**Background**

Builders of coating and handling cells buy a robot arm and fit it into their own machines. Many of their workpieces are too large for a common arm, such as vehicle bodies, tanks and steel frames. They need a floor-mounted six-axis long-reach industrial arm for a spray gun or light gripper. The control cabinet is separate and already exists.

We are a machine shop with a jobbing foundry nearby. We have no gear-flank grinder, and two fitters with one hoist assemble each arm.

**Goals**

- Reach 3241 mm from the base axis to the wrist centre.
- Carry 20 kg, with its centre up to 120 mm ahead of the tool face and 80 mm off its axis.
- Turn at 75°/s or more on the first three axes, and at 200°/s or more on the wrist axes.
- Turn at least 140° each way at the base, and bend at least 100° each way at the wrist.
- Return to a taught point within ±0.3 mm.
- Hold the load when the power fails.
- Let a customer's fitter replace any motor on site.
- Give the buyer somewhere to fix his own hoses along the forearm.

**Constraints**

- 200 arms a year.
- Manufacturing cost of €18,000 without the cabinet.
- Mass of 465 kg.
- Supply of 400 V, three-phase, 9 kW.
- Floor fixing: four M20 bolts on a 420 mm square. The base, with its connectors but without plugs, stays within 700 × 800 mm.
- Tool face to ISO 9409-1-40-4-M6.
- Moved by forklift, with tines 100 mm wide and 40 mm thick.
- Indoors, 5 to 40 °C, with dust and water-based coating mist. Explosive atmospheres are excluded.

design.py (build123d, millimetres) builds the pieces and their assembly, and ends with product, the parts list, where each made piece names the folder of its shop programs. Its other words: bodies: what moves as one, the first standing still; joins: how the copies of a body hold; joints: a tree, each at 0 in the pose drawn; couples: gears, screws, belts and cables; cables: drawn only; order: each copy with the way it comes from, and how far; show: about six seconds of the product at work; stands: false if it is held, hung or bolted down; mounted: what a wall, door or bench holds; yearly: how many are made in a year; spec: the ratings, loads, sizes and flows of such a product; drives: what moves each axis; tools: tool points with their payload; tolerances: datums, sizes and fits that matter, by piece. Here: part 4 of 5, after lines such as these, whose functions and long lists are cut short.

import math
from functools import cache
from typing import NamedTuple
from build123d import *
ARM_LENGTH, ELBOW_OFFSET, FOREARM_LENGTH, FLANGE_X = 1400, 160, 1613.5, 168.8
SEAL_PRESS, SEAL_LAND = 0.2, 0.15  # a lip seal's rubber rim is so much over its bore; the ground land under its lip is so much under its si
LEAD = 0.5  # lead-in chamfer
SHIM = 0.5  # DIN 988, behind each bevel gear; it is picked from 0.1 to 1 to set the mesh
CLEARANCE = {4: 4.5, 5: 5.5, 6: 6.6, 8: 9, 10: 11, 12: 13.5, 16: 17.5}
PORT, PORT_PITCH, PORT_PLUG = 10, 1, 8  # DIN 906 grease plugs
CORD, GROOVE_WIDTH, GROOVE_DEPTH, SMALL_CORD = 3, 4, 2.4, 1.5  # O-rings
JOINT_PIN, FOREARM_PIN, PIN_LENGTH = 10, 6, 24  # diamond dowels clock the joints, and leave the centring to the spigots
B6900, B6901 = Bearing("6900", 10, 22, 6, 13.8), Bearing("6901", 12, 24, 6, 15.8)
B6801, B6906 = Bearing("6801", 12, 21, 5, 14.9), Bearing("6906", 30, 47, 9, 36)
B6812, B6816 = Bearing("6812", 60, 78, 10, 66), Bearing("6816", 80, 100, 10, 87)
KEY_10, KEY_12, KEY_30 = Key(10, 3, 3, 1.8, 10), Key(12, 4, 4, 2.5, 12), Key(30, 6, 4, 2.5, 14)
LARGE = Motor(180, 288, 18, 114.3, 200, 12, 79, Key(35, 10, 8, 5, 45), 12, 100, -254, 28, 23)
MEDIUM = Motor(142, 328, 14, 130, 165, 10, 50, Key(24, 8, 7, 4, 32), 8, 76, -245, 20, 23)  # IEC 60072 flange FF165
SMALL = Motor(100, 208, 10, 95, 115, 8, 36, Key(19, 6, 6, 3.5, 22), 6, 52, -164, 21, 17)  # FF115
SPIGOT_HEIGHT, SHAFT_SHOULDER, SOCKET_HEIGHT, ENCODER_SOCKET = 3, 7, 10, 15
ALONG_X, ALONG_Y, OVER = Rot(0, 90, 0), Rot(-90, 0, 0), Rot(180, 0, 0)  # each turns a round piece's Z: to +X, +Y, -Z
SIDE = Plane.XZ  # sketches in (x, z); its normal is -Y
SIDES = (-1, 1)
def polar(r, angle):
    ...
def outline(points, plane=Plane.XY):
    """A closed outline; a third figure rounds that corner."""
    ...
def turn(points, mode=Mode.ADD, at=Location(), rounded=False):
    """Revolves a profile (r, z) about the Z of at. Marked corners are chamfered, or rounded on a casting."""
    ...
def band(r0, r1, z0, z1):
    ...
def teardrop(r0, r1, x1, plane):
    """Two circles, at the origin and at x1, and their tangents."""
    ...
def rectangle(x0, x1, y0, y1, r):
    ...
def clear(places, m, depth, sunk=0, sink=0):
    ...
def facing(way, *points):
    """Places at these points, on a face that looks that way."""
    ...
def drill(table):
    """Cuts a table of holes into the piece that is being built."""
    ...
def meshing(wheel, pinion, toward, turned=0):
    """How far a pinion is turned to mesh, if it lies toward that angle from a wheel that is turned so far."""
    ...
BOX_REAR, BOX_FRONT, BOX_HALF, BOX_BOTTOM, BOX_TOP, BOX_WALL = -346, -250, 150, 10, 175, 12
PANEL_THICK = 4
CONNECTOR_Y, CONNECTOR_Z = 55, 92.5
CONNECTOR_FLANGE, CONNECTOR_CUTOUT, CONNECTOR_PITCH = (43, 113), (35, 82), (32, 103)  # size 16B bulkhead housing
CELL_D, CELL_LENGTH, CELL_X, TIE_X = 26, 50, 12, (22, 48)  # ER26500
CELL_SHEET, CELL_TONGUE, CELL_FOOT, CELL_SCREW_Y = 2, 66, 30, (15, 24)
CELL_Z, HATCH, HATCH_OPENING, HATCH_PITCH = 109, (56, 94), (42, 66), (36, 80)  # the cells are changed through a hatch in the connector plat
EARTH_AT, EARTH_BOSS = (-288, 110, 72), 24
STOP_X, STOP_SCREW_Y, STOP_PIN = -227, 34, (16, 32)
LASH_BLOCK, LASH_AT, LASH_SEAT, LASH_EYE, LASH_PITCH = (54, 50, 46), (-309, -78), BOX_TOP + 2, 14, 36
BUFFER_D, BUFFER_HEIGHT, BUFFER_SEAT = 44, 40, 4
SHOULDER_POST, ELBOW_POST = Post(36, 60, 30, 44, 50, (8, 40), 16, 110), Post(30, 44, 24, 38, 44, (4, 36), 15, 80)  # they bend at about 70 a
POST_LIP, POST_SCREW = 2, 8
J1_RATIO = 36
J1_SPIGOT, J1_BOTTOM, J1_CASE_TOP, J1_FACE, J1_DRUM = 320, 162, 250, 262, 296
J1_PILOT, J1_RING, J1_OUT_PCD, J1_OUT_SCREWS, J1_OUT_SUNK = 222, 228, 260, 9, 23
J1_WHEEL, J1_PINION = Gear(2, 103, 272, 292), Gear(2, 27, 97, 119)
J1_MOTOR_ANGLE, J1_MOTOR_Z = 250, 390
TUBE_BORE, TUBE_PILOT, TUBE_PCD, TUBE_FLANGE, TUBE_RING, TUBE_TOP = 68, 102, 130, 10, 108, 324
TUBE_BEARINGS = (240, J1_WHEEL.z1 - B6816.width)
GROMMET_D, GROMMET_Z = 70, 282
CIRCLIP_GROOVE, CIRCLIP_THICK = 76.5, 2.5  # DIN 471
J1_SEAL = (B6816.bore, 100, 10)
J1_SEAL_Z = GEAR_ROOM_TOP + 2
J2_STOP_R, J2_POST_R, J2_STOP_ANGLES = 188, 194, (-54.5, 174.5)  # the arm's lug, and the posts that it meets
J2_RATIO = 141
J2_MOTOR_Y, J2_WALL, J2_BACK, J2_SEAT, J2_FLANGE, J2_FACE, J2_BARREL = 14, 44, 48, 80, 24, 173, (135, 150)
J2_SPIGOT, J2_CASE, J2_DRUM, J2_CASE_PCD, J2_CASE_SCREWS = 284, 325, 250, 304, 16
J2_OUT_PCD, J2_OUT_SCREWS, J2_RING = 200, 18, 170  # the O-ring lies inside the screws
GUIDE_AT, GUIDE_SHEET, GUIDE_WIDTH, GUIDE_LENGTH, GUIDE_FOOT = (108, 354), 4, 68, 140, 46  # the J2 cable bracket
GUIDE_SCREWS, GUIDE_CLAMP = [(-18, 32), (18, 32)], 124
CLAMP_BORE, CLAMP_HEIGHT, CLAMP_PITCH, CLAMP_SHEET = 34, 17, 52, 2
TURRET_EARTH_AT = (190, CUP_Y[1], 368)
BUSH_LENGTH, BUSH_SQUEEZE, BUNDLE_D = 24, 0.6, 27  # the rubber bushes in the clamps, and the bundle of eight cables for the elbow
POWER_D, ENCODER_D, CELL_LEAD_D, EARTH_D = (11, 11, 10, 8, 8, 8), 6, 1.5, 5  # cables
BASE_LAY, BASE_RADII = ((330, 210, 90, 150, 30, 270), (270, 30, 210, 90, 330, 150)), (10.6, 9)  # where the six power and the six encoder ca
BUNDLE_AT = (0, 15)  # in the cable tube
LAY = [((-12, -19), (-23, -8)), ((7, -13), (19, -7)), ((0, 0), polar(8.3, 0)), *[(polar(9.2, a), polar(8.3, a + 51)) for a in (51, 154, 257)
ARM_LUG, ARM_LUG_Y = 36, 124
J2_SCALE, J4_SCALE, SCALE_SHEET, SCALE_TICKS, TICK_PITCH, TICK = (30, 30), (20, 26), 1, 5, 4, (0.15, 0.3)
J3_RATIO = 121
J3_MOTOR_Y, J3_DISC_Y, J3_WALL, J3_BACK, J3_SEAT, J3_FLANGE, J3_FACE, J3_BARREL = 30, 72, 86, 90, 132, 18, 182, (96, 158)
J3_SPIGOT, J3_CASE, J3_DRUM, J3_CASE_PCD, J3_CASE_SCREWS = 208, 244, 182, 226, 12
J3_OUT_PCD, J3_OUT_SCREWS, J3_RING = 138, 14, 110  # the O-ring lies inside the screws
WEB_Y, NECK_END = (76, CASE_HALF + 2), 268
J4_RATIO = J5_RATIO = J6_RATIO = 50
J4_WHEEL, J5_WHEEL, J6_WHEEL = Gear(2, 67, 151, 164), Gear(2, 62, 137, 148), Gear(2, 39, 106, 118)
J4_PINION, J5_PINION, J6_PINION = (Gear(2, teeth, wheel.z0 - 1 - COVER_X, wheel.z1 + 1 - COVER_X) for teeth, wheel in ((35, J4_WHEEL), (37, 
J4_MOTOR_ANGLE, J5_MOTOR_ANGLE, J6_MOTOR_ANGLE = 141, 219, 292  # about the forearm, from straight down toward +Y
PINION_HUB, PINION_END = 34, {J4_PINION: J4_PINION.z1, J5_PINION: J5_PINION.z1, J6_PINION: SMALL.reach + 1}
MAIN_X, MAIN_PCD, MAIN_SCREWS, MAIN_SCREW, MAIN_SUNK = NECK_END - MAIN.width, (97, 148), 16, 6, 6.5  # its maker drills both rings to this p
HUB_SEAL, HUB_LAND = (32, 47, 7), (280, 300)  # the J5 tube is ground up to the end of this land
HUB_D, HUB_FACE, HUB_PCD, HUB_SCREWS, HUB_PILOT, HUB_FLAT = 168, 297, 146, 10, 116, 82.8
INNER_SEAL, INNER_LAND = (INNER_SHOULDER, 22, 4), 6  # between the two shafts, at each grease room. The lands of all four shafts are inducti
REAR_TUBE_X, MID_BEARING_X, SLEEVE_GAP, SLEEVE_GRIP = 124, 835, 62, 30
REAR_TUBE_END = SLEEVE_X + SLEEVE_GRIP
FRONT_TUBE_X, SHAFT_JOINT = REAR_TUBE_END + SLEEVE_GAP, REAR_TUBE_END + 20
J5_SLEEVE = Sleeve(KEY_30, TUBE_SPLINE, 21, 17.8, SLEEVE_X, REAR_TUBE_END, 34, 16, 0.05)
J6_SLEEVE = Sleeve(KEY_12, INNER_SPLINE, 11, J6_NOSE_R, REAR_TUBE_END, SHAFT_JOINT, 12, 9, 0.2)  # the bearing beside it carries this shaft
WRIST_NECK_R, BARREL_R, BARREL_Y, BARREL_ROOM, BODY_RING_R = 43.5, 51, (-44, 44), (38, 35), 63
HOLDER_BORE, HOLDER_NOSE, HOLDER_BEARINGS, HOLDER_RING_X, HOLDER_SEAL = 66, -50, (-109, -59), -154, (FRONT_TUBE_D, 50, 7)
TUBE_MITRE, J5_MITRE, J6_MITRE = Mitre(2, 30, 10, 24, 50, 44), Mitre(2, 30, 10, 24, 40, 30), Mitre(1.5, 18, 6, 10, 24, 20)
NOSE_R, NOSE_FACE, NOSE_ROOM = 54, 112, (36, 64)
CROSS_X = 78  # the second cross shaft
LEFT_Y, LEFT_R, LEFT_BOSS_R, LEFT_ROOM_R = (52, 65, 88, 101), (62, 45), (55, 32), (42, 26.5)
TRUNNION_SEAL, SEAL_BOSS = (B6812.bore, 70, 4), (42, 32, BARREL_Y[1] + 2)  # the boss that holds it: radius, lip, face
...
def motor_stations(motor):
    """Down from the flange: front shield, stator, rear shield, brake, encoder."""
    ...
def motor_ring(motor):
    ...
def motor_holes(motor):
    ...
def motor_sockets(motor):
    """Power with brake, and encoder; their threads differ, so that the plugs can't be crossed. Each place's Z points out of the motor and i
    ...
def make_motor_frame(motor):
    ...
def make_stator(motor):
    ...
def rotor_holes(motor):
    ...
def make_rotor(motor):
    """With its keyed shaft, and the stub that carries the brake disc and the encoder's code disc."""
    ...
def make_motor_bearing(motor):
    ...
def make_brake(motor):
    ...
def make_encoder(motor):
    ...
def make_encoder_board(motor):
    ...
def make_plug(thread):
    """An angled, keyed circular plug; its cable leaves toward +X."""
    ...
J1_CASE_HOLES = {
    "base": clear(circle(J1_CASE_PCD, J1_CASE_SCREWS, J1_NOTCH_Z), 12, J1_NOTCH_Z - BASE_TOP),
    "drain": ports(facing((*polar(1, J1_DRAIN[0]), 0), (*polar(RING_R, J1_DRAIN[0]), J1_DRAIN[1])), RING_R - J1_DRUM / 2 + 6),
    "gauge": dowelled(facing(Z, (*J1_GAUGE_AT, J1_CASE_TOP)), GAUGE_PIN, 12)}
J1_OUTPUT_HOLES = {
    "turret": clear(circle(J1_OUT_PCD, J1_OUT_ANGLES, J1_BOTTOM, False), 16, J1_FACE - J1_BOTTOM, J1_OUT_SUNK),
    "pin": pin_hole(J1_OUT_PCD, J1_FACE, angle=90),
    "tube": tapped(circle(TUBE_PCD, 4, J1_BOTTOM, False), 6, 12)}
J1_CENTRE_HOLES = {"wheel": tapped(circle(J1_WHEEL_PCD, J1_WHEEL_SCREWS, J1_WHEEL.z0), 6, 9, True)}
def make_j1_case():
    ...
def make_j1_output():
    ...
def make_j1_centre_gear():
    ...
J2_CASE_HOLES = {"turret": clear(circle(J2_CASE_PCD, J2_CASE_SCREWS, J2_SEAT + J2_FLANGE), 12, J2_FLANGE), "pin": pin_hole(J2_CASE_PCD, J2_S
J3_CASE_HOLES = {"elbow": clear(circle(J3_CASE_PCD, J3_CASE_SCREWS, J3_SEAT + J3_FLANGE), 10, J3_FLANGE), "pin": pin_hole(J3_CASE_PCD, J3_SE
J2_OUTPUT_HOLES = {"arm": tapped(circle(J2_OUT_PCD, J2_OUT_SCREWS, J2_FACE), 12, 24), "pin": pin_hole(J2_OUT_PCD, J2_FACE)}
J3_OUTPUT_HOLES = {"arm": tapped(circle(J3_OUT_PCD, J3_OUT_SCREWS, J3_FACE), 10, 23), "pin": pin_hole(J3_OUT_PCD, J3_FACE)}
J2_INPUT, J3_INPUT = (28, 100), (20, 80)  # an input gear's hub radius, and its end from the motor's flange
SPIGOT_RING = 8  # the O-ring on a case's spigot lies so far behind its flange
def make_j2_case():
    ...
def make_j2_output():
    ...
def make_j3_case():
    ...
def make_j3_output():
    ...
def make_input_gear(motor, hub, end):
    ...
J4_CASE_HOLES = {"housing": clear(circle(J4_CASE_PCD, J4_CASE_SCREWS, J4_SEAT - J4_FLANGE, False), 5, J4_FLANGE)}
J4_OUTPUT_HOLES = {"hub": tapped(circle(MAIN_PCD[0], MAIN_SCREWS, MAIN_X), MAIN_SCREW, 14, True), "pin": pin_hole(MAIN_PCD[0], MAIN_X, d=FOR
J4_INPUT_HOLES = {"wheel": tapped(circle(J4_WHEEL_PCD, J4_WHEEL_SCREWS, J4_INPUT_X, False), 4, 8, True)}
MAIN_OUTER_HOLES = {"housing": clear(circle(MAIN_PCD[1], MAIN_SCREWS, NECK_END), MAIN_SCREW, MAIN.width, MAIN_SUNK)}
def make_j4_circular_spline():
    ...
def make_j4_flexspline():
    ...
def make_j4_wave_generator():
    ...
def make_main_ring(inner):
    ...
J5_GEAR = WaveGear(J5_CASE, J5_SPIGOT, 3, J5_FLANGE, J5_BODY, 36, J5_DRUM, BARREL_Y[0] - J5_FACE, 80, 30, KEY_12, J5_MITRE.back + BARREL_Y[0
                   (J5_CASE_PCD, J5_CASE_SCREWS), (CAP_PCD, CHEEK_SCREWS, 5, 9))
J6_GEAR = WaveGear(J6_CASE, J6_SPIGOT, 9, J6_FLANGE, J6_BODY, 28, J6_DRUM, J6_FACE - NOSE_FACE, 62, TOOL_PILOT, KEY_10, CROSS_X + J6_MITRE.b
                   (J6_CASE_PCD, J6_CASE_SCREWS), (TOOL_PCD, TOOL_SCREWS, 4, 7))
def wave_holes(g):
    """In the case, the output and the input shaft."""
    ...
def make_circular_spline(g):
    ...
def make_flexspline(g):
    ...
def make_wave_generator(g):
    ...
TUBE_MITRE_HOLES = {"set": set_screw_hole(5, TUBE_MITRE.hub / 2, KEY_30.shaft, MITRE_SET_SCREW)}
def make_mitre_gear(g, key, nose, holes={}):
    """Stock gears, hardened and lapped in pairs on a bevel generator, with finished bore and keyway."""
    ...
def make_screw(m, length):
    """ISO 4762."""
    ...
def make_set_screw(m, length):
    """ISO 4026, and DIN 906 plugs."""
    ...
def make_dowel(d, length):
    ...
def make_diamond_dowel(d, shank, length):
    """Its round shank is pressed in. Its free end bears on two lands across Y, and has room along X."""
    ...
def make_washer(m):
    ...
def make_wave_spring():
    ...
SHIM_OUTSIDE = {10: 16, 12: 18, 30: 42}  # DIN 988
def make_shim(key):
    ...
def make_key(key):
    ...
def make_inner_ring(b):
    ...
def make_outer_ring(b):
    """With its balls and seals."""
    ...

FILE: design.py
@cache
def make_o_ring(bore, cord=CORD):
    with BuildPart() as ring:
        Torus((bore + cord) / 2, cord / 2)
    return ring.part


def make_lip_seal(bore, outside, width):
    """Its open side looks to -Z, at the grease."""
    r, out, web = bore / 2, (outside + SEAL_PRESS) / 2, min(width / 5, 1.5)
    return turned([(out, 0, 0.3), (out, width), (r + 0.6, width), (r + 0.6, width / 2), (r - 0.2, width / 4), (r + 0.6, web / 2), (r + 0.6 + web, web / 2), (r + 0.6 + web, width - web), (out - web, width - web), (out - web, 0)])


def make_circlip():
    with BuildPart() as clip:
        turn(band(CIRCLIP_GROOVE / 2, CIRCLIP_GROOVE / 2 + 5, 0, CIRCLIP_THICK))
        Box(CIRCLIP_GROOVE, 6, 3 * CIRCLIP_THICK, align=(Align.MIN, Align.CENTER, Align.CENTER), mode=Mode.SUBTRACT)
    return clip.part


def make_buffer():
    """Polyurethane, bonded to a steel washer that takes the screw."""
    return turned([(CLEARANCE[12] / 2, 0), (BUFFER_D / 2, 0), (BUFFER_D / 2, BUFFER_HEIGHT, 3), (10, BUFFER_HEIGHT), (10, BUFFER_SEAT), (CLEARANCE[12] / 2, BUFFER_SEAT)])


def make_buffer_ring(post):
    low, high = post.ring_z
    return turned([(post.neck / 2, low), (post.ring / 2, low, 1), (post.ring / 2, high, 1), (post.neck / 2, high)])


CLAMP_HOLES = {"foot": clear([Pos(s * CLAMP_PITCH / 2, 0, CLAMP_SHEET) for s in SIDES], 4, CLAMP_SHEET)}


def make_saddle_clamp():
    r, foot = CLAMP_BORE / 2, CLAMP_PITCH / 2 + 6
    half = [(foot, 0), (foot, CLAMP_SHEET), (r + CLAMP_SHEET, CLAMP_SHEET), (r + CLAMP_SHEET, CLAMP_HEIGHT + r + CLAMP_SHEET, r + CLAMP_SHEET - 0.5)]
    with BuildPart() as clamp:
        extrude(outline(half + [(-x, *rest) for x, *rest in half[::-1]], SIDE), 9, both=True)
        extrude(outline([(-r, -1), (r, -1), (r, CLAMP_HEIGHT + r, r - 0.5), (-r, CLAMP_HEIGHT + r, r - 0.5)], SIDE), 10, both=True, mode=Mode.SUBTRACT)
        drill(CLAMP_HOLES)
    return clamp.part


def make_bush(d, ways):
    """A hole for each cable or bundle (place, diameter); it is laid round them, and its seat squeezes it. Its slits are left out"""
    with BuildPart() as bush:
        with BuildSketch():
            Circle((d + BUSH_SQUEEZE) / 2)
            for place, bore in ways:
                with Locations(place):
                    Circle(bore / 2, mode=Mode.SUBTRACT)
        extrude(amount=BUSH_LENGTH / 2, both=True)
    return bush.part


def base_ways(signal):
    return [(polar(BASE_RADII[signal], -angle), ENCODER_D if signal else d) for angle, d in zip(BASE_LAY[signal], POWER_D)]


GROMMET_WAYS = [(BUNDLE_AT, BUNDLE_D), *[way for axis in (0, 1) for way in zip(LAY[axis], (POWER_D[axis], ENCODER_D))]]
LUG_SHEET, LUG_LENGTH, LUG_BARREL = 1, 26, 6


def make_earth_lug():
    """DIN 46234, for M6 and 6 mm2; its wire leaves toward +X."""
    with BuildPart() as lug:
        extrude(teardrop(5.5, LUG_BARREL / 2, LUG_LENGTH - 8, Plane.XY), LUG_SHEET, dir=Z)
        turn(band(0, LUG_BARREL / 2, LUG_LENGTH - 9, LUG_LENGTH), at=Pos(0, 0, LUG_BARREL / 2 + 0.2) * ALONG_X)
        Cylinder(3.25, 4 * LUG_SHEET, mode=Mode.SUBTRACT)
    return lug.part


CONNECTOR_HOLES = {"plate": clear([Pos(x, y, 4) for x, y in CONNECTOR_SCREWS], 4, 4)}
CONNECTOR_DEPTH = 20


def make_connector():
    """A bulkhead housing with its two levers, and the insert that reaches through the plate."""
    with BuildPart() as housing:
        extrude(outline(rectangle(-CONNECTOR_FLANGE[0] / 2, CONNECTOR_FLANGE[0] / 2, -CONNECTOR_FLANGE[1] / 2, CONNECTOR_FLANGE[1] / 2, 4)), 4)
        extrude(outline(rectangle(-21, 21, -46, 46, 5)), 27)
        extrude(outline(rectangle(-17, 17, -42, 42, 3), Plane.XY.offset(18)), 9, mode=Mode.SUBTRACT)
        extrude(outline(rectangle(-17, 17, -39, 39, 3)), -CONNECTOR_DEPTH)
        for s in SIDES:
            for x in (-24, 21):
                extrude(outline([(s * 22, 10, 3), (s * 36, 10, 3), (s * 46, 36, 3), (s * 32, 36, 3)], Plane.YZ.offset(x)), 3)
        drill(CONNECTOR_HOLES)
    return housing.part


def make_cell():
    return turned([(0, 0), (CELL_D / 2, 0, LEAD), (CELL_D / 2, CELL_LENGTH, LEAD), (0, CELL_LENGTH)])


def make_cable_tie():
    with BuildPart() as tie:
        with BuildSketch():
            SlotCenterToCenter(CELL_D + CELL_SHEET, CELL_D + 2.4)
            SlotCenterToCenter(CELL_D + CELL_SHEET, CELL_D, mode=Mode.SUBTRACT)
            with Locations((0, CELL_D / 2 + 2.6)):
                Rectangle(6, 4)
        extrude(amount=4.8)
    return tie.part


# ================================================================ where the turning pieces stand: each is turned so that its teeth mesh
def spun(place, angle):
    return place * Rot(0, 0, angle)


FOREARM = ELBOW * ALONG_X
J3_JOINT, WRIST_X, J5_AXIS = ELBOW * J3_AXIS, WRIST * ALONG_X, WRIST * ALONG_Y
J5_SHAFT_ANGLE, J6_SHAFT_ANGLE = 270, 90  # a tooth of each mitre gear points at its mate
CROSS_ANGLE = 180 + 180 / J6_MITRE.teeth
IDLER_ANGLE = meshing(SPUR, IDLER, 0, CROSS_ANGLE)
SECOND_ANGLE = meshing(IDLER, SPUR, 0, IDLER_ANGLE)
J5_SHAFT, J6_SHAFT = spun(FOREARM, J5_SHAFT_ANGLE), spun(FOREARM, J6_SHAFT_ANGLE)
CROSS = [spun(J5_AXIS, CROSS_ANGLE), spun(WRIST * CROSS_AXIS, SECOND_ANGLE)]
IDLER_AT = WRIST * IDLER_AXIS
J5_SEAT, J6_REDUCER = J5_AXIS * Pos(0, 0, BARREL_Y[0]) * OVER, WRIST_X * Pos(0, 0, NOSE_FACE)
J5_INPUT_ANGLE, J6_INPUT_ANGLE = 180 + 180 / J5_MITRE.teeth, 90 + 180 / J6_MITRE.teeth - SECOND_ANGLE
CENTRE = Pos(0, 0, FOREARM_LENGTH) * OVER  # the apex of a mitre gear on a forearm shaft
J5_INPUT_MITRE, J6_INPUT_MITRE = spun(J5_AXIS * OVER, J5_INPUT_ANGLE), spun(WRIST_X * Pos(0, 0, CROSS_X), J6_INPUT_ANGLE)
SMALL_MITRES = [J6_SHAFT * CENTRE, *CROSS, J6_INPUT_MITRE]
LARGE_AT, MEDIUM_AT = [J1_MOTOR_SEAT, J2_MOTOR_SEAT], [ELBOW * J3_MOTOR_SEAT]
SMALL_AT = [spun(ELBOW * seat, angle) for seat, angle in zip(WRIST_MOTOR_SEATS, (90, -90, -90))]
LARGE_ROTORS = [spun(J1_MOTOR_SEAT, 180 - meshing(J1_WHEEL, J1_PINION, J1_MOTOR_ANGLE)), J2_MOTOR_SEAT]
SMALL_ROTORS = [spun(ELBOW * seat, angle) for seat, angle in zip(WRIST_MOTOR_SEATS, (
    meshing(J4_WHEEL, J4_PINION, J4_MOTOR_ANGLE), meshing(J5_WHEEL, J5_PINION, J5_MOTOR_ANGLE, J5_SHAFT_ANGLE), meshing(J6_WHEEL, J6_PINION, J6_MOTOR_ANGLE, J6_SHAFT_ANGLE)))]
WRIST_PINIONS = J4_PINION, J5_PINION, J6_PINION
MOTOR_PLUGS = [[spun(place * socket, angle) for socket, _ in motor_sockets(motor)] for motor, places, angle in ((LARGE, LARGE_AT, 0), (MEDIUM, MEDIUM_AT, 0), (SMALL, SMALL_AT, 180)) for place in places]  # of each axis: power, encoder
PLUGS = {"Large plug": [pair[0] for pair in MOTOR_PLUGS[:3]], "Small plug": [pair[0] for pair in MOTOR_PLUGS[3:]], "Encoder plug": [pair[1] for pair in MOTOR_PLUGS]}
ELBOW_POST_AT = ELBOW * J3_POST
CLAMPS = [GUIDE * Pos(0, GUIDE_CLAMP, GUIDE_SHEET), *[ARM * clamp for clamp in ARM_CLAMPS], ELBOW * ELBOW_CLAMP, *[HARNESS_BRACKET * clamp for clamp in HARNESS_CLAMPS]]  # turret, upper arm twice, elbow, base twice
BUSH_AT = [clamp * Pos(0, 0, CLAMP_HEIGHT) * ALONG_Y for clamp in CLAMPS]
EARTHS = [Location(Plane(EARTH_AT, x_dir=-Z, z_dir=-X)), Location(Plane(TURRET_EARTH_AT, x_dir=-X, z_dir=Y)), ARM * ARM_EARTH]  # on base, turret and upper arm
CONNECTORS = [PANEL * Pos(s * CONNECTOR_Y, CONNECTOR_Z, PANEL_THICK) for s in SIDES]
CELL_AXIS = Pos(BOX_REAR - PANEL_THICK, 0, CELL_Z) * ALONG_X
CELLS = [CELL_AXIS * Pos(s * (CELL_D + CELL_SHEET) / 2, 0, CELL_X) for s in SIDES]
LASH = Pos(*LASH_AT, LASH_SEAT)
J2_SCALE_AT = ARM * Location(Plane((J2_STOP_R, ARM_LUG_Y, 0), x_dir=X, z_dir=-Y))
J4_SCALE_AT = ELBOW * Location(Plane((NECK_END + 3 + J4_SCALE[0] / 2, -HUB_FLAT, 0), x_dir=X, z_dir=-Y))


def at(frame, z):
    return frame * Pos(0, 0, z)


def seats(frame, holes):
    """Where the screws of these holes bear."""
    return [at(frame * place, -holes.sunk) for place in holes.places]


def motor_seats(motor, places):
    return [seat for place in places for seat in seats(place, motor_holes(motor)["flange"])]


def motor_bearings(motor, places):
    shield, _, rear, _, _ = motor_stations(motor)
    return [at(place, z) for place in places for z in (shield, rear[1] - 12)]


def ring_on(frame, face, way):
    """An O-ring on the floor of its face groove."""
    return at(frame, face + way * (GROOVE_DEPTH - CORD / 2))


def motor_ring_on(seat):
    return ring_on(seat, SPIGOT_HEIGHT, 1)


def pinned(frame, holes, sunk):
    """A dowel, driven so far into its hole."""
    return at(frame * holes.places[0], -sunk)


def dowel_pair(frame, holes, sunk):
    """A cover's round dowel, and its diamond dowel, whose X points at the round one."""
    first, second = (Plane(at(frame * place, -sunk)) for place in holes.places)
    return Location(first), Location(Plane(second.origin, x_dir=first.origin - second.origin, z_dir=second.z_dir))


DIAMONDS = {  # diameter, shank, length
    "Joint dowel": (JOINT_PIN, 12, PIN_LENGTH), "Forearm dowel": (FOREARM_PIN, 16, PIN_LENGTH), "Wrist dowel": (FOREARM_PIN, 7, PIN_LENGTH), "Hub dowel": (FOREARM_PIN, 10, 40),
    "Gear case diamond dowel": (6, 8, 20), "Cheek diamond dowel": (4, 6, 16)}
ROUND_DOWELS = {"Stop block dowel": STOP_PIN, **{f"{cover} dowel": DIAMONDS[f"{cover} diamond dowel"][::2] for cover in ("Gear case", "Cheek")}}
COVER_PINS = dowel_pair(ELBOW, ELBOW_HOLES["dowel"], DIAMONDS["Gear case diamond dowel"][1])
CHEEK_PINS = dowel_pair(WRIST, HEAD_HOLES["dowel"], DIAMONDS["Cheek diamond dowel"][1])
JOINT_PINS = [pinned(frame, holes, DIAMONDS["Joint dowel"][1]) for frame, holes in (
    (HERE, J1_OUTPUT_HOLES["pin"]), (HERE, TURRET_HOLES["J2 pin"]), (ARM * ALONG_Y, J2_OUTPUT_HOLES["pin"]), (ELBOW, ELBOW_HOLES["J3 pin"]), (ARM * TIP_AXIS, J3_OUTPUT_HOLES["pin"]))]
FOREARM_PINS = [pinned(FOREARM, holes, DIAMONDS["Forearm dowel"][1]) for holes in (HUB_HOLES["pin"], REAR_HOLES["collar pin"])]
HUB_PIN = pinned(FOREARM, J4_OUTPUT_HOLES["pin"], DIAMONDS["Hub dowel"][1])
WRIST_PIN = pinned(FOREARM, FRONT_HOLES["wrist pin"], DIAMONDS["Wrist dowel"][1])
SMALL_ENDS = [at(place, J6_MITRE.front) * OVER for place in SMALL_MITRES] + [at(place, SPUR.z1) for place in CROSS] + [at(IDLER_AT, STUD_END) * OVER]
MIDDLE_ENDS = [at(J6_SHAFT, J6_WHEEL.z0) * OVER, at(J5_INPUT_MITRE, J5_MITRE.front) * OVER]
PINION_ENDS = [at(rotor, PINION_END[gear]) for rotor, gear in zip(SMALL_ROTORS, WRIST_PINIONS)]
# ISO 4762, grade 12.9. Thread lock holds them, and seals those whose holes run through into grease.
# In iron and steel they are tightened to 90 % of yield; in and on aluminium, and on the end washers, M4 to 2.7, M5 to 5.5, M6 to 10.5, M8 to 25 and M10 to 50 N m.
# The hub screws take 14 N m on their 7075 seats: that joint stays shut to 4000 N m, and J3's peak puts 2200 N m on it.
SCREWS = {  # thread, length, seats
    "Plate screw": (5, 12, seats(PANEL, PANEL_HOLES["box"])),
    "Connector screw": (4, 8, [seat for place in CONNECTORS for seat in seats(place, CONNECTOR_HOLES["plate"])]),
    "Battery bracket screw": (4, 6, seats(CELL_BRACKET, CELL_HOLES["plate"])),
    "Harness bracket screw": (4, 8, seats(HARNESS_BRACKET, HARNESS_HOLES["plate"])),
    "Tray screw": (5, 10, seats(TRAY, TRAY_HOLES["base"])),
    "Hatch screw": (4, 8, seats(HATCH_AT, HATCH_HOLES["plate"])),
    "Earth screw": (6, 10, [at(place, LUG_SHEET) for place in EARTHS]),
    "Stop block screw": (16, 55, seats(HERE, STOP_HOLES["base"])),
    "Lashing block screw": (6, 50, seats(LASH, LASH_HOLES["base"])),
    "Buffer screw": (12, 16, [at(place, BUFFER_SEAT) for place in BUFFERS]),
    "Post screw": (POST_SCREW, SHOULDER_POST.screw, [at(post, SHOULDER_POST.height - SHOULDER_POST.sunk) for post in J2_POSTS]),
    "Elbow post screw": (POST_SCREW, ELBOW_POST.screw, [at(ELBOW_POST_AT, ELBOW_POST.height - ELBOW_POST.sunk)]),
    "J1 case screw": (12, 50, seats(HERE, J1_CASE_HOLES["base"])),
    "Cable tube screw": (6, 20, seats(HERE, CABLE_TUBE_HOLES["flange"])),
    "J1 wheel screw": (6, 20, seats(HERE, J1_WHEEL_HOLES["hub"])),
    "Turret screw": (16, 100, seats(HERE, J1_OUTPUT_HOLES["turret"])),
    "Large motor screw": (12, 35, motor_seats(LARGE, LARGE_AT)),
    "Large end screw": (12, 45, [at(LARGE_ROTORS[0], J1_PINION_SEAT), at(LARGE_ROTORS[1], J2_INPUT[1])]),
    "J2 case screw": (12, 45, seats(J2_AXIS, J2_CASE_HOLES["turret"])),
    "Shoulder screw": (12, 40, seats(ARM, ARM_BOLTS["J2"])),
    "Cable bracket screw": (8, 20, seats(GUIDE, GUIDE_HOLES["turret"])),
    "Clamp screw": (4, 6, [seat for place in (CLAMPS[0], *CLAMPS[4:]) for seat in seats(place, CLAMP_HOLES["foot"])]),
    "Elbow clamp screw": (4, 10, [seat for place in CLAMPS[1:4] for seat in seats(place, CLAMP_HOLES["foot"])]),
    "Elbow screw": (10, 40, seats(ARM, ARM_BOLTS["J3"])),
    "J3 case screw": (10, 40, seats(J3_JOINT, J3_CASE_HOLES["elbow"])),
    "Medium motor screw": (10, 30, motor_seats(MEDIUM, MEDIUM_AT)),
    "J3 end screw": (8, 45, [at(MEDIUM_AT[0], J3_INPUT[1])]),
    "Gear case screw": (5, 20, seats(ELBOW, COVER_HOLES["case"])),
    "Small motor screw": (8, 25, motor_seats(SMALL, SMALL_AT)),
    "J4 end screw": (6, 55, [at(PINION_ENDS[0], WASHER[6][1])]),
    "J5 end screw": (6, 40, [at(PINION_ENDS[1], WASHER[6][1])]),
    "J6 end screw": (6, 16, [at(PINION_ENDS[2], WASHER[6][1])]),
    "J4 case screw": (5, 20, seats(FOREARM, J4_CASE_HOLES["housing"])),
    "J4 wheel screw": (4, 12, seats(FOREARM, J4_WHEEL_HOLES["hub"])),
    "Main bearing screw": (MAIN_SCREW, 30, seats(FOREARM, MAIN_OUTER_HOLES["housing"])),
    "Hub screw": (MAIN_SCREW, 45, seats(FOREARM, HUB_HOLES["output"])),
    "Forearm screw": (8, 30, seats(FOREARM, REAR_HOLES["hub"])),
    "Collar screw": (6, 30, seats(FOREARM, FRONT_HOLES["collar"])),
    "Wrist screw": (6, 35, seats(FOREARM, FRONT_HOLES["wrist"])),

    "J5 case screw": (4, 16, seats(J5_SEAT, wave_holes(J5_GEAR)[0]["case"])),
    "Cheek screw": (4, 12, seats(J5_AXIS, J5_COVER_HOLES["cheek"])),
    "J5 output screw": (5, 16, seats(J5_AXIS, J5_COVER_HOLES["output"])),
    "Trunnion screw": (4, 25, seats(J5_AXIS, TRUNNION_HOLES["flange"])),
    "Cartridge screw": (4, 10, seats(WRIST * CROSS_AXIS, CARTRIDGE_HOLES["flange"])),
    "Cheek cover screw": (4, 16, seats(WRIST, CHEEK_COVER_HOLES["head"])),
    "J6 case screw": (4, 40, seats(WRIST_X, J6_HOUSING_HOLES["case"])),
    "Tool flange screw": (4, 12, seats(WRIST_X, TOOL_HOLES["output"])),
    "Small end screw": (4, 10, [at(place, WASHER[4][1]) for place in SMALL_ENDS]),
    "Middle end screw": (5, 12, [at(place, WASHER[5][1]) for place in MIDDLE_ENDS])}
PORTS = {  # by link; each grease room is filled through one and drained through another
    "base": [(HERE, J1_CASE_HOLES["drain"])], "turret": [(HERE, TURRET_HOLES[name]) for name in ("J1 ports", "J2 fill", "J2 drain")], "elbow": [(ELBOW, ELBOW_HOLES[name]) for name in ("case ports", "J3 ports")],
    "forearm": [(WRIST, BODY_HOLES["ports"])], "head": [(WRIST, CHEEK_COVER_HOLES["ports"]), (WRIST, HEAD_HOLES["ports"])]}
GREASE_PLUGS = [(link, frame * place) for link, tables in PORTS.items() for frame, holes in tables for place in holes.places]
SET_SCREW = 6  # length; each bears on its shaft
SET_SCREWS = [frame * facing(-X, (-KEY_30.shaft / 2 - SET_SCREW, 0, holes["set"].places[0].position.Z))[0] for frame, holes in (
    (J5_SHAFT, J5_WHEEL_HOLES), (J5_SHAFT, J5_SLEEVE_HOLES), (J5_SHAFT * CENTRE, TUBE_MITRE_HOLES))]
SMALL_SET_SCREW = J6_SHAFT * J6_SLEEVE_HOLES["set"].places[0]
TUBE_KEYS = [at(J5_SHAFT, z) for _, z in REAR_TUBE_KEYS + FRONT_TUBE_KEYS]
J5_INPUT_AT, J6_INPUT_AT = spun(J5_SEAT, J5_INPUT_ANGLE), spun(J6_REDUCER, J6_INPUT_ANGLE)
SHAFT_KEYS = [at(J6_SHAFT, z) for _, z in REAR_SHAFT_KEYS] + [at(J5_INPUT_AT, J5_GEAR.key_middle)]
SMALL_KEYS = [at(J6_SHAFT, FRONT_SHAFT_KEYS[0][1])] + [at(place, z) for place in CROSS for _, z in CROSS_KEYS] + [at(J6_INPUT_AT, J6_GEAR.key_middle)]
INNER_SEALS = [at(FOREARM, REAR_TUBE_X + B6901.width), at(FOREARM, FRONT_TUBE_END - B6901.width) * OVER]
BEARINGS = {
    B6816: [Pos(0, 0, z) for z in TUBE_BEARINGS],
    B6906: [at(FOREARM, z) for z in (REAR_BEARING_X, MID_BEARING_X, *[FOREARM_LENGTH + x for x in HOLDER_BEARINGS])],
    B6901: [at(FOREARM, z) for z in (REAR_TUBE_X, REAR_TUBE_END - B6901.width, FRONT_TUBE_X, FRONT_TUBE_END - B6901.width)],
    B6900: [at(place, z) for place in CROSS for z in (CROSS_Y[0], CROSS_SHOULDERS[1])],
    B6801: [at(IDLER_AT, z) for z in (IDLER.z0, IDLER_SHOULDERS[1])],
    B6812: [at(J5_AXIS, LEFT_Y[0])]}
J2_SPIGOT_RING, J3_SPIGOT_RING, HOLDER_RING = J2_SPIGOT - 5, J3_SPIGOT - 5, HOLDER_BORE - 5


def screws(name):
    m, length, places = SCREWS[name]
    return [place * make_screw(m, length) for place in places]


def placed(places, piece):
    return [place * piece for place in places]


if __name__ == "__main__":
    assembly = Compound(children=[
        HERE * make_base(),  # Base-1
        PANEL * make_connector_plate(),  # Connector plate-1
        CONNECTORS[0] * make_connector(),  # Connector-1
        CONNECTORS[1] * make_connector(),  # Signal connector-1
        HATCH_AT * make_battery_hatch(),  # Battery hatch-1
        CELL_BRACKET * make_battery_bracket(),  # Battery bracket-1
        *placed(CELLS, make_cell()),  # Encoder cell
        *placed([at(CELL_AXIS, x) for x in TIE_X], make_cable_tie()),  # Cable tie
        HARNESS_BRACKET * make_harness_bracket(),  # Harness bracket-1
        TRAY * make_harness_tray(),  # Harness tray-1
        *placed(EARTHS, make_earth_lug()),  # Earth lug
        HERE * make_j1_stop_block(),  # J1 stop block-1
        pinned(HERE, BASE_HOLES["stop pin"], STOP_PIN[1] / 2) * make_dowel(*STOP_PIN),  # Stop block dowel-1
        *placed(BUFFERS, make_buffer()),  # J1 buffer
        LASH * make_lashing_block(),  # Lashing block-1
        HERE * make_j1_case(),  # J1 reducer case-1
        HERE * make_j1_output(),  # J1 reducer output-1
        HERE * make_j1_centre_gear(),  # J1 centre gear-1
        HERE * make_cable_tube(),  # Cable tube-1
        HERE * make_j1_wheel(),  # J1 wheel-1
        Pos(0, 0, TUBE_GROOVE) * make_circlip(),  # Circlip-1
        Pos(0, 0, J1_SEAL_Z) * make_lip_seal(*J1_SEAL),  # J1 lip seal-1
        Pos(0, 0, GROMMET_Z + BUSH_LENGTH / 2) * make_bush(GROMMET_D, GROMMET_WAYS),  # Tube grommet-1
        *placed(JOINT_PINS, make_diamond_dowel(*DIAMONDS["Joint dowel"])),  # Joint dowel
        ring_on(HERE, J1_BOTTOM, 1) * make_o_ring(TUBE_RING),  # Cable tube O-ring-1
        ring_on(HERE, J1_FACE, -1) * make_o_ring(J1_RING),  # J1 O-ring-1
        HERE * make_turret(),  # Turret-1
        LARGE_ROTORS[0] * make_j1_pinion(),  # J1 pinion-1
        *placed(LARGE_AT, make_motor_frame(LARGE)),  # Large motor frame
        *placed(LARGE_AT, make_stator(LARGE)),  # Large motor stator
        *placed(LARGE_ROTORS, make_rotor(LARGE)),  # Large motor rotor
        *placed(motor_bearings(LARGE, LARGE_AT), make_motor_bearing(LARGE)),  # Large motor bearing
        *placed(LARGE_AT, make_brake(LARGE)),  # Large motor brake
        *placed(LARGE_AT, make_encoder(LARGE)),  # Large motor encoder
        *placed(LARGE_AT, make_encoder_board(LARGE)),  # Large motor encoder board
        *placed([motor_ring_on(place) for place in LARGE_AT], make_o_ring(motor_ring(LARGE))),  # Large motor O-ring
        J2_AXIS * make_j2_case(),  # J2 reducer case-1
        ARM * ALONG_Y * make_j2_output(),  # J2 reducer output-1
        LARGE_ROTORS[1] * make_input_gear(LARGE, *J2_INPUT),  # J2 input gear-1
        at(J2_AXIS, J2_SEAT - SPIGOT_RING) * make_o_ring(J2_SPIGOT_RING),  # J2 case O-ring-1
        ring_on(J2_AXIS, J2_FACE, -1) * make_o_ring(J2_RING),  # J2 output O-ring-1
        GUIDE * make_cable_bracket(),  # Cable bracket-1
        *placed(CLAMPS, make_saddle_clamp()),  # Cable clamp
        *placed(BUSH_AT[:4], make_bush(CLAMP_BORE, [((0, 0), BUNDLE_D)])),  # Elbow bush
        BUSH_AT[4] * make_bush(CLAMP_BORE, base_ways(0)),  # Power bush-1
        BUSH_AT[5] * make_bush(CLAMP_BORE, base_ways(1)),  # Signal bush-1
        *placed(J2_POSTS, make_stop_post(SHOULDER_POST)),  # Stop post
        *placed(J2_POSTS, make_buffer_ring(SHOULDER_POST)),  # Buffer ring
        ELBOW_POST_AT * make_stop_post(ELBOW_POST),  # Elbow stop post-1
        ELBOW_POST_AT * make_buffer_ring(ELBOW_POST),  # Elbow buffer ring-1
        ARM * make_upper_arm(),  # Upper arm-1
        J2_SCALE_AT * make_zero_scale(J2_SCALE),  # J2 zero scale-1
        J3_JOINT * make_j3_case(),  # J3 reducer case-1
        ARM * TIP_AXIS * make_j3_output(),  # J3 reducer output-1
        MEDIUM_AT[0] * make_input_gear(MEDIUM, *J3_INPUT),  # J3 input gear-1
        at(J3_JOINT, J3_SEAT - SPIGOT_RING) * make_o_ring(J3_SPIGOT_RING),  # J3 case O-ring-1
        ring_on(J3_JOINT, J3_FACE, -1) * make_o_ring(J3_RING),  # J3 output O-ring-1
        ELBOW * make_elbow_housing(),  # Elbow housing-1
        *placed(MEDIUM_AT, make_motor_frame(MEDIUM)),  # Medium motor frame
        *placed(MEDIUM_AT, make_stator(MEDIUM)),  # Medium motor stator
        *placed(MEDIUM_AT, make_rotor(MEDIUM)),  # Medium motor rotor
        *placed(motor_bearings(MEDIUM, MEDIUM_AT), make_motor_bearing(MEDIUM)),  # Medium motor bearing
        *placed(MEDIUM_AT, make_brake(MEDIUM)),  # Medium motor brake
        *placed(MEDIUM_AT, make_encoder(MEDIUM)),  # Medium motor encoder
        *placed(MEDIUM_AT, make_encoder_board(MEDIUM)),  # Medium motor encoder board
        motor_ring_on(MEDIUM_AT[0]) * make_o_ring(motor_ring(MEDIUM)),  # Medium motor O-ring-1
        ELBOW * make_gear_case_cover(),  # Gear case cover-1
        COVER_PINS[0] * make_dowel(*ROUND_DOWELS["Gear case dowel"]),  # Gear case dowel-1
        COVER_PINS[1] * make_diamond_dowel(*DIAMONDS["Gear case diamond dowel"]),  # Gear case diamond dowel-1
        *placed(SMALL_AT, make_motor_frame(SMALL)),  # Small motor frame
        *placed(SMALL_AT, make_stator(SMALL)),  # Small motor stator
        *placed(SMALL_ROTORS, make_rotor(SMALL)),  # Small motor rotor
        *placed(motor_bearings(SMALL, SMALL_AT), make_motor_bearing(SMALL)),  # Small motor bearing
        *placed(SMALL_AT, make_brake(SMALL)),  # Small motor brake
        *placed(SMALL_AT, make_encoder(SMALL)),  # Small motor encoder
        *placed(SMALL_AT, make_encoder_board(SMALL)),  # Small motor encoder board
        *placed([motor_ring_on(place) for place in SMALL_AT], make_o_ring(motor_ring(SMALL))),  # Small motor O-ring
        *placed(PLUGS["Large plug"], make_plug(LARGE.socket)),  # Large plug
        *placed(PLUGS["Small plug"], make_plug(SMALL.socket)),  # Small plug
        *placed(PLUGS["Encoder plug"], make_plug(ENCODER_SOCKET)),  # Encoder plug
        SMALL_ROTORS[0] * make_wrist_pinion(J4_PINION),  # J4 pinion-1
        SMALL_ROTORS[1] * make_wrist_pinion(J5_PINION),  # J5 pinion-1
        SMALL_ROTORS[2] * make_wrist_pinion(J6_PINION),  # J6 pinion-1
        FOREARM * make_j4_wheel(),  # J4 wheel-1
        J5_SHAFT * make_j5_wheel(),  # J5 wheel-1
        J6_SHAFT * make_j6_wheel(),  # J6 wheel-1
        FOREARM * make_j4_circular_spline(),  # J4 circular spline-1
        FOREARM * make_j4_flexspline(),  # J4 flexspline-1
        FOREARM * make_j4_wave_generator(),  # J4 wave generator-1
        FOREARM * make_main_ring(False),  # Main bearing outer ring-1
        FOREARM * make_main_ring(True),  # Main bearing inner ring-1
        FOREARM * make_j4_hub(),  # J4 hub-1
        HUB_PIN * make_diamond_dowel(*DIAMONDS["Hub dowel"]),  # Hub dowel-1
        at(FOREARM, HUB_SEAL_X) * make_lip_seal(*HUB_SEAL),  # Hub lip seal-1
        *placed(FOREARM_PINS, make_diamond_dowel(*DIAMONDS["Forearm dowel"])),  # Forearm dowel
        WRIST_PIN * make_diamond_dowel(*DIAMONDS["Wrist dowel"]),  # Wrist dowel-1
        J4_SCALE_AT * make_zero_scale(J4_SCALE),  # J4 zero scale-1
        FOREARM * make_rear_forearm(),  # Rear forearm-1
        FOREARM * make_front_forearm(),  # Front forearm-1
        J5_SHAFT * make_rear_tube_shaft(),  # Rear tube shaft-1
        J5_SHAFT * make_j5_coupling(),  # J5 coupling-1
        J5_SHAFT * make_front_tube_shaft(),  # Front tube shaft-1
        J6_SHAFT * make_rear_inner_shaft(),  # Rear inner shaft-1
        J6_SHAFT * make_j6_coupling(),  # J6 coupling-1
        J6_SHAFT * make_front_inner_shaft(),  # Front inner shaft-1
        at(FOREARM, J5_SLEEVE.ring_z) * make_o_ring(*J5_SLEEVE.ring),  # J5 spline O-ring-1
        at(FOREARM, J6_SLEEVE.ring_z) * make_o_ring(*J6_SLEEVE.ring),  # J6 spline O-ring-1
        *placed(INNER_SEALS, make_lip_seal(*INNER_SEAL)),  # Inner lip seal
        WRIST_X * make_pinion_holder(),  # Pinion holder-1
        at(WRIST_X, HOLDER_RING_X) * make_o_ring(HOLDER_RING),  # Holder O-ring-1
        at(WRIST_X, HOLDER_SEAL_X) * OVER * make_lip_seal(*HOLDER_SEAL),  # Holder lip seal-1
        ring_on(J5_SEAT, 0, 1) * make_o_ring(J5_GEAR.ring),  # J5 O-ring-1
        ring_on(J6_REDUCER, 0, 1) * make_o_ring(J6_GEAR.ring),  # J6 O-ring-1
        WRIST * make_wrist_body(),  # Wrist body-1
        J5_SHAFT * CENTRE * make_mitre_gear(TUBE_MITRE, KEY_30, 17.8, TUBE_MITRE_HOLES),  # J5 bevel pinion-1
        J5_INPUT_MITRE * make_mitre_gear(J5_MITRE, KEY_12, 7.9),  # J5 bevel gear-1
        *placed(SMALL_MITRES, make_mitre_gear(J6_MITRE, KEY_10, 6.9)),  # J6 bevel gear
        at(J5_SHAFT * CENTRE, TUBE_MITRE.back - SHIM) * make_shim(KEY_30),  # Tube shim-1
        at(J5_INPUT_MITRE, J5_MITRE.back - SHIM) * make_shim(KEY_12),  # Middle shim-1
        *placed([at(place, J6_MITRE.back - SHIM) for place in SMALL_MITRES], make_shim(KEY_10)),  # Small shim
        J5_SEAT * make_circular_spline(J5_GEAR),  # J5 circular spline-1
        J5_SEAT * make_flexspline(J5_GEAR),  # J5 flexspline-1
        J5_INPUT_AT * make_wave_generator(J5_GEAR),  # J5 wave generator-1
        J5_AXIS * make_j5_cover(),  # J5 cover-1
        WRIST * make_wrist_head(),  # Wrist head-1
        J5_AXIS * make_trunnion(),  # Trunnion-1
        at(J5_AXIS, LEFT_Y[0]) * OVER * make_lip_seal(*TRUNNION_SEAL),  # Trunnion lip seal-1
        WRIST * CROSS_AXIS * make_bearing_cartridge(),  # Bearing cartridge-1
        *placed(CROSS, make_cross_shaft()),  # Cross shaft
        *placed([at(axis, SPRING_SEAT) for axis in (J5_AXIS, WRIST * CROSS_AXIS)], make_wave_spring()),  # Wave spring
        *placed(CROSS, make_cheek_gear()),  # Cheek gear
        spun(IDLER_AT, IDLER_ANGLE) * make_idler_gear(),  # Idler gear-1
        IDLER_AT * make_idler_stud(),  # Idler stud-1
        WRIST * make_cheek_cover(),  # Cheek cover-1
        CHEEK_PINS[0] * make_dowel(*ROUND_DOWELS["Cheek dowel"]),  # Cheek dowel-1
        CHEEK_PINS[1] * make_diamond_dowel(*DIAMONDS["Cheek diamond dowel"]),  # Cheek diamond dowel-1
        J6_REDUCER * make_circular_spline(J6_GEAR),  # J6 circular spline-1
        J6_REDUCER * make_flexspline(J6_GEAR),  # J6 flexspline-1
        J6_INPUT_AT * make_wave_generator(J6_GEAR),  # J6 wave generator-1
        WRIST_X * make_j6_housing(),  # J6 housing-1
        at(WRIST_X, J6_SEAL_X) * make_lip_seal(*J6_SEAL),  # J6 lip seal-1
        WRIST_X * make_tool_flange(),  # Tool flange-1
        *placed(BEARINGS[B6816], make_inner_ring(B6816)),  # Bearing 6816 inner ring
        *placed(BEARINGS[B6816], make_outer_ring(B6816)),  # Bearing 6816 outer ring
        *placed(BEARINGS[B6906], make_inner_ring(B6906)),  # Bearing 6906 inner ring
        *placed(BEARINGS[B6906], make_outer_ring(B6906)),  # Bearing 6906 outer ring
        *placed(BEARINGS[B6901], make_inner_ring(B6901)),  # Bearing 6901 inner ring
        *placed(BEARINGS[B6901], make_outer_ring(B6901)),  # Bearing 6901 outer ring
        *placed(BEARINGS[B6900], make_inner_ring(B6900)),  # Bearing 6900 inner ring
        *placed(BEARINGS[B6900], make_outer_ring(B6900)),  # Bearing 6900 outer ring
        *placed(BEARINGS[B6801], make_inner_ring(B6801)),  # Bearing 6801 inner ring
        *placed(BEARINGS[B6801], make_outer_ring(B6801)),  # Bearing 6801 outer ring
        *placed(BEARINGS[B6812], make_inner_ring(B6812)),  # Bearing 6812 inner ring
        *placed(BEARINGS[B6812], make_outer_ring(B6812)),  # Bearing 6812 outer ring
        *placed(TUBE_KEYS, make_key(KEY_30)),  # Tube key
        *placed(SHAFT_KEYS, make_key(KEY_12)),  # Shaft key
        *placed(SMALL_KEYS, make_key(KEY_10)),  # Small key
        *placed(SMALL_ENDS, make_washer(4)),  # Small end washer
        *placed(MIDDLE_ENDS, make_washer(5)),  # Middle end washer
        *placed(PINION_ENDS, make_washer(6)),  # Pinion washer
        *placed(SET_SCREWS, make_set_screw(5, SET_SCREW)),  # Set screw
        SMALL_SET_SCREW * make_set_screw(4, 5),  # Small set screw-1
        *placed([place for _, place in GREASE_PLUGS], make_set_screw(PORT, PORT_PLUG)),  # Grease plug
        *screws("Plate screw"),  # Plate screw
        *screws("Connector screw"),  # Connector screw
        *screws("Battery bracket screw"),  # Battery bracket screw
        *screws("Harness bracket screw"),  # Harness bracket screw
        *screws("Earth screw"),  # Earth screw
        *screws("Post screw"),  # Post screw
        *screws("Elbow post screw"),  # Elbow post screw
        *screws("Tray screw"),  # Tray screw
        *screws("Hatch screw"),  # Hatch screw
        *screws("Elbow clamp screw"),  # Elbow clamp screw
        *screws("Stop block screw"),  # Stop block screw
        *screws("Lashing block screw"),  # Lashing block screw
        *screws("Buffer screw"),  # Buffer screw
        *screws("J1 case screw"),  # J1 case screw
        *screws("Cable tube screw"),  # Cable tube screw
        *screws("J1 wheel screw"),  # J1 wheel screw
        *screws("Turret screw"),  # Turret screw
        *screws("Large motor screw"),  # Large motor screw
        *screws("Large end screw"),  # Large end screw
        *screws("J2 case screw"),  # J2 case screw
        *screws("Shoulder screw"),  # Shoulder screw
        *screws("Cable bracket screw"),  # Cable bracket screw
        *screws("Clamp screw"),  # Clamp screw
        *screws("Elbow screw"),  # Elbow screw
        *screws("J3 case screw"),  # J3 case screw
        *screws("Medium motor screw"),  # Medium motor screw
        *screws("J3 end screw"),  # J3 end screw
        *screws("Gear case screw"),  # Gear case screw
        *screws("Small motor screw"),  # Small motor screw
        *screws("J4 end screw"),  # J4 end screw
        *screws("J5 end screw"),  # J5 end screw
        *screws("J6 end screw"),  # J6 end screw
        *screws("J4 case screw"),  # J4 case screw
        *screws("J4 wheel screw"),  # J4 wheel screw
        *screws("Main bearing screw"),  # Main bearing screw
        *screws("Hub screw"),  # Hub screw
        *screws("Forearm screw"),  # Forearm screw
        *screws("Collar screw"),  # Collar screw
        *screws("Wrist screw"),  # Wrist screw
        *screws("J5 case screw"),  # J5 case screw
        *screws("Cheek screw"),  # Cheek screw
        *screws("J5 output screw"),  # J5 output screw
        *screws("Trunnion screw"),  # Trunnion screw
        *screws("Cartridge screw"),  # Cartridge screw
        *screws("Cheek cover screw"),  # Cheek cover screw
        *screws("J6 case screw"),  # J6 case screw
        *screws("Tool flange screw"),  # Tool flange screw
        *screws("Small end screw"),  # Small end screw
        *screws("Middle end screw"),  # Middle end screw
    ])


# ================================================================ the product
def numbered(name, *numbers):
    return [f"{name}-{k}" for k in numbers]


def each(*names):
    """Copies by name: all the screws of a kind, or the only copy of a piece."""
    return [copy for name in names for copy in (numbered(name, *range(1, len(SCREWS[name][2]) + 1)) if name in SCREWS else [name if name.rpartition("-")[2].isdigit() else f"{name}-1"])]


def point(place, *xyz):
    return [round(v, 3) for v in (place * Pos(*xyz or (0, 0, 0))).position]

def heading(place, way=Z):
    return [round(v, 6) for v in (place * Pos(way)).position - place.position]


def threads(*tables):
    return [{"male": False, "d": h.thread, "pitch": h.pitch, "from": point(p), "to": point(p, 0, 0, -h.threaded)} for table in tables for h in table.values() if h.thread for p in h.places]


GREEN, DARK, STEEL, BLACKENED, EARTH_SHEATH = "#72bf22 paint", "#45413f paint", "steel", "blackened steel", "#8fb020 plastic"
IRON, CAST_ALUMINIUM, ALUMINIUM = "ductile iron", "aluminium A356", "aluminium 6061-T6"  # the foundry brings the A356 castings to T6 before they are machined
GEAR_STEEL, SHAFT_STEEL, C45, MILD, SHEET = "case-hardening steel 16MnCr5", "alloy steel 42CrMo4", "steel C45", "mild steel S235", "steel DC01"
MADE = {
    "Base": (IRON, GREEN), "Turret": (IRON, GREEN), "Upper arm": (IRON, GREEN),
    **{name: (CAST_ALUMINIUM, GREEN) for name in ("Elbow housing", "Rear forearm", "Front forearm", "Wrist body", "Wrist head")},
    **{name: (ALUMINIUM, GREEN) for name in ("Gear case cover", "Cheek cover", "J5 cover", "J6 housing", "Pinion holder")},
    "J4 hub": ("aluminium 7075-T6", GREEN), "Bearing cartridge": (C45, STEEL), "Trunnion": (C45, STEEL), "Cable tube": (C45, STEEL),
    **{name: (GEAR_STEEL, STEEL) for name in ("J1 wheel", "J1 pinion", "J4 pinion", "J5 pinion", "J6 pinion", "J4 wheel", "J5 wheel", "J6 wheel", "Cheek gear", "Idler gear", "J5 coupling", "J6 coupling")},
    **{name: (SHAFT_STEEL, STEEL) for name in ("Rear tube shaft", "Front tube shaft", "Rear inner shaft", "Front inner shaft", "Cross shaft", "Idler stud")},
    "Tool flange": (SHAFT_STEEL, BLACKENED), "J1 stop block": (MILD, GREEN), "Lashing block": (MILD, GREEN),
    "Connector plate": (MILD, GREEN), "Cable bracket": (MILD, GREEN), "Battery bracket": (SHEET, "zinc steel"), "J2 zero scale": (SHEET, BLACKENED), "J4 zero scale": (SHEET, BLACKENED),
    "Harness bracket": (MILD, "zinc steel"), "Stop post": (C45, GREEN), "Elbow stop post": (MILD, GREEN), "Battery hatch": (MILD, GREEN), "Harness tray": (SHEET, "zinc steel")}


def bought(name, material="steel", finish=STEEL, **more):
    return {"bought": name, "material": material, "finish": finish, **more}


def unit(name, parts):
    """The parts of one bought unit: grams, finish and tables of holes."""
    return {part: bought(name, finish=finish, grams=grams, threads=threads(*holes)) for part, (grams, finish, *holes) in parts.items()}


def motor_unit(size, motor, name, grams):
    frame, stator, rotor, bearing, brake = grams
    parts = unit(f"AC servo motor {name}, shaft seal, multi-turn absolute encoder", {
        f"{size} motor frame": (frame, DARK), f"{size} motor stator": (stator, "copper"), f"{size} motor rotor": (rotor, STEEL, rotor_holes(motor)), f"{size} motor bearing": (bearing, STEEL),
        f"{size} motor brake": (brake, BLACKENED), f"{size} motor encoder": (90, "black plastic"), f"{size} motor encoder board": (10, "#1d5c33 plastic")})
    parts[f"{size} motor frame"].update(material="aluminium", threads=[{"male": True, "d": thread, "pitch": 1, "from": point(p), "to": point(p, 0, 0, SOCKET_HEIGHT)} for p, thread in motor_sockets(motor)])
    return parts


def wave_gear(joint):
    return [f"{joint} {part}" for part in ("circular spline", "flexspline", "wave generator")]


def wave_unit(joint, name, grams, holes):
    return unit(name, {part: (g, finish, h) for part, g, finish, h in zip(wave_gear(joint), grams, (BLACKENED, STEEL, STEEL), holes)})


def plug(thread, rating, grams):
    return bought(f"angled circular plug M{thread}, keyed for its axis, {rating}", "zinc", DARK, grams=grams, threads=[{"male": False, "d": thread, "pitch": 1, "from": [0, 0, 0], "to": [0, 0, SOCKET_HEIGHT + 1]}])


def bearing_name(b):
    """The sizes that are pressed at both rings have the wider internal clearance."""
    name = f"BEARING {b.name}" if b.bore <= 25 else f"ball bearing {b.name}-2RS {b.bore}x{b.outside}x{b.width}"
    return name if b is B6812 else f"{name}, clearance C3"


PAINTED_OVER = {"Plate", "Stop block", "Lashing block", "Buffer", "Post", "Elbow post", "J1 case", "Shoulder", "Elbow", "Gear case", "Forearm", "Collar", "Wrist", "Cheek", "J5 output", "Cheek cover"}  # screws
O_RINGS = {"Cable tube O-ring": TUBE_RING, "J1 O-ring": J1_RING, "J2 case O-ring": J2_SPIGOT_RING, "J2 output O-ring": J2_RING, "J3 case O-ring": J3_SPIGOT_RING, "J3 output O-ring": J3_RING,
           "Large motor O-ring": motor_ring(LARGE), "Medium motor O-ring": motor_ring(MEDIUM), "Small motor O-ring": motor_ring(SMALL),
           "Holder O-ring": HOLDER_RING, "J5 O-ring": J5_GEAR.ring, "J6 O-ring": J6_GEAR.ring}
LIP_SEALS = {  # sizes, and what each copy is pressed into
    "J1 lip seal": (J1_SEAL, "Turret"), "Hub lip seal": (HUB_SEAL, "J4 hub"), "Inner lip seal": (INNER_SEAL, "Rear tube shaft", "Front tube shaft"),
    "Holder lip seal": (HOLDER_SEAL, "Pinion holder"), "Trunnion lip seal": (TRUNNION_SEAL, "Wrist head"), "J6 lip seal": (J6_SEAL, "J6 housing")}
PIECES = {
    **{name: {"folder": name.lower().replace(" ", "_"), "material": material, "finish": finish} for name, (material, finish) in MADE.items()},
    **motor_unit("Large", LARGE, "180 frame 400 V 4.5 kW 28.6 N m, 24 V brake 35 N m", (6500, 9500, 5500, 350, 2700)),
    **motor_unit("Medium", MEDIUM, "142 frame 400 V 2.3 kW 11 N m, 24 V brake 16 N m", (3900, 6200, 3100, 200, 1400)),
    **motor_unit("Small", SMALL, "100 frame 400 V 0.75 kW 2.4 N m, 24 V brake 3.2 N m", (1250, 1650, 850, 100, 550)),
    **unit(f"hollow cycloidal reducer 200C, ratio {J1_RATIO}, 1960 N m", {
        "J1 reducer case": (22000, GREEN, J1_CASE_HOLES), "J1 reducer output": (32300, STEEL, J1_OUTPUT_HOLES), "J1 centre gear": (1300, STEEL, J1_CENTRE_HOLES)}),
    **unit(f"cycloidal reducer 320E, ratio {J2_RATIO}, 3136 N m", {"J2 reducer case": (12000, GREEN), "J2 reducer output": (31300, STEEL, J2_OUTPUT_HOLES), "J2 input gear": (1000, STEEL)}),
    **unit(f"cycloidal reducer 110E, ratio {J3_RATIO}, 1078 N m", {"J3 reducer case": (5300, GREEN), "J3 reducer output": (11800, STEEL, J3_OUTPUT_HOLES), "J3 input gear": (300, STEEL)}),
    **wave_unit("J4", f"hollow strain wave gear size 32, ratio {J4_RATIO}", (1300, 750, 650), ({}, J4_OUTPUT_HOLES, J4_INPUT_HOLES)),
    **wave_unit("J5", f"strain wave gear size 32, ratio {J5_RATIO}, with crossed roller output bearing", (1250, 750, 400), wave_holes(J5_GEAR)),
    **wave_unit("J6", f"strain wave gear size 25, ratio {J6_RATIO}, with crossed roller output bearing", (800, 470, 230), wave_holes(J6_GEAR)),
    **unit(f"crossed roller bearing RU124 80x165x22, sealed, rings drilled for {MAIN_SCREWS} x M{MAIN_SCREW}", {"Main bearing outer ring": (1500, STEEL), "Main bearing inner ring": (1110, STEEL)}),
    **{f"Bearing {b.name} {ring} ring": bought(bearing_name(b)) for b in BEARINGS for ring in ("inner", "outer")},
    "J5 bevel pinion": bought("hardened mitre gear m2 z30, bore 30", threads=threads(TUBE_MITRE_HOLES)), "J5 bevel gear": bought("hardened mitre gear m2 z30, bore 12"),
    "J6 bevel gear": bought("hardened mitre gear m1.5 z18, bore 10"),
    **{name: bought(f"ORING {bore}x{CORD}", "rubber NBR", "black rubber") for name, bore in O_RINGS.items()},
    **{name: bought("ORING {}x{}".format(*sleeve.ring), "rubber NBR", "black rubber") for name, sleeve in (("J5 spline O-ring", J5_SLEEVE), ("J6 spline O-ring", J6_SLEEVE))},
    **{name: bought("radial lip seal {}x{}x{}".format(*size), "rubber NBR", "black rubber") for name, (size, *_) in LIP_SEALS.items()},
    **{name: bought(f"shim ring DIN 988 {key.shaft}x{SHIM_OUTSIDE[key.shaft]}x{SHIM}") for name, key in (("Tube shim", KEY_30), ("Middle shim", KEY_12), ("Small shim", KEY_10))},
    **{name: bought(f"hardened and ground diamond dowel pin {d}x{length}, shank r6, {shank} long") for name, (d, shank, length) in DIAMONDS.items()},
    **{name: bought(f"ISO2338 {d}x{length}") for name, (d, length) in ROUND_DOWELS.items()},
    "Wave spring": bought(f"wave spring washer for ball bearings {WAVE_D[0]}x{WAVE_D[1]}x{WAVE_SHEET}, free height {WAVE_FREE}", "spring steel", BLACKENED, flexible=True),
    "Circlip": bought(f"circlip DIN 471 {B6816.bore}x{CIRCLIP_THICK}", "spring steel", BLACKENED, flexible=True),
    **{name: bought(f"parallel key DIN 6885 {key.width}x{key.height}x{key.length}") for name, key in (("Tube key", KEY_30), ("Shaft key", KEY_12), ("Small key", KEY_10))},
    **{name: bought(f"shaft end washer {CLEARANCE[m]}x{WASHER[m][0]}x{WASHER[m][1]}, hardened to 45 HRC") for name, m in (("Small end washer", 4), ("Middle end washer", 5), ("Pinion washer", 6))},
    **{name: bought(f"ISO4762 M{m}x{length}, thread lock", finish=GREEN if name.removesuffix(" screw") in PAINTED_OVER else BLACKENED) for name, (m, length, _) in SCREWS.items()},
    "Set screw": bought(f"ISO4026 M5x{SET_SCREW}, thread lock"), "Small set screw": bought("ISO4026 M4x5, thread lock"),
    "Grease plug": bought("screw plug DIN 906 M10x1", finish=GREEN, threads=[{"male": True, "d": PORT, "pitch": PORT_PITCH, "from": [0, 0, 0], "to": [0, 0, -PORT_PLUG]}]),
    "J1 buffer": bought(f"polyurethane stop buffer {BUFFER_D}x{BUFFER_HEIGHT} with steel seat", "TPU", "#72bf22 plastic"),
    **{name: bought(f"polyurethane rubber ring {post.neck}x{post.ring}x{post.ring_z[1] - post.ring_z[0]}, 90 Shore A", "rubber", "#72bf22 plastic") for name, post in (("Buffer ring", SHOULDER_POST), ("Elbow buffer ring", ELBOW_POST))},
    **{name: bought(f"slit cable grommet {d}x{BUSH_LENGTH}, {ways}", "rubber NBR", "black rubber") for name, d, ways in (
        ("Elbow bush", CLAMP_BORE, f"bore {BUNDLE_D}"), ("Power bush", CLAMP_BORE, "for six power cables"), ("Signal bush", CLAMP_BORE, "for six encoder cables"), ("Tube grommet", GROMMET_D, "five ways"))},
    "Earth lug": bought("ring terminal DIN 46234 6-6", "copper", "zinc steel"),
    "Cable clamp": bought(f"saddle cable clamp {CLAMP_BORE}", finish="zinc steel"), "Cable tie": bought("cable tie 4.8x200", "PA6", "white plastic", flexible=True),
    "Encoder cell": bought("lithium thionyl chloride cell ER26500 3.6 V with leads, plug, fuse and blocking diode", finish="#1f6fb5 plastic", grams=55),
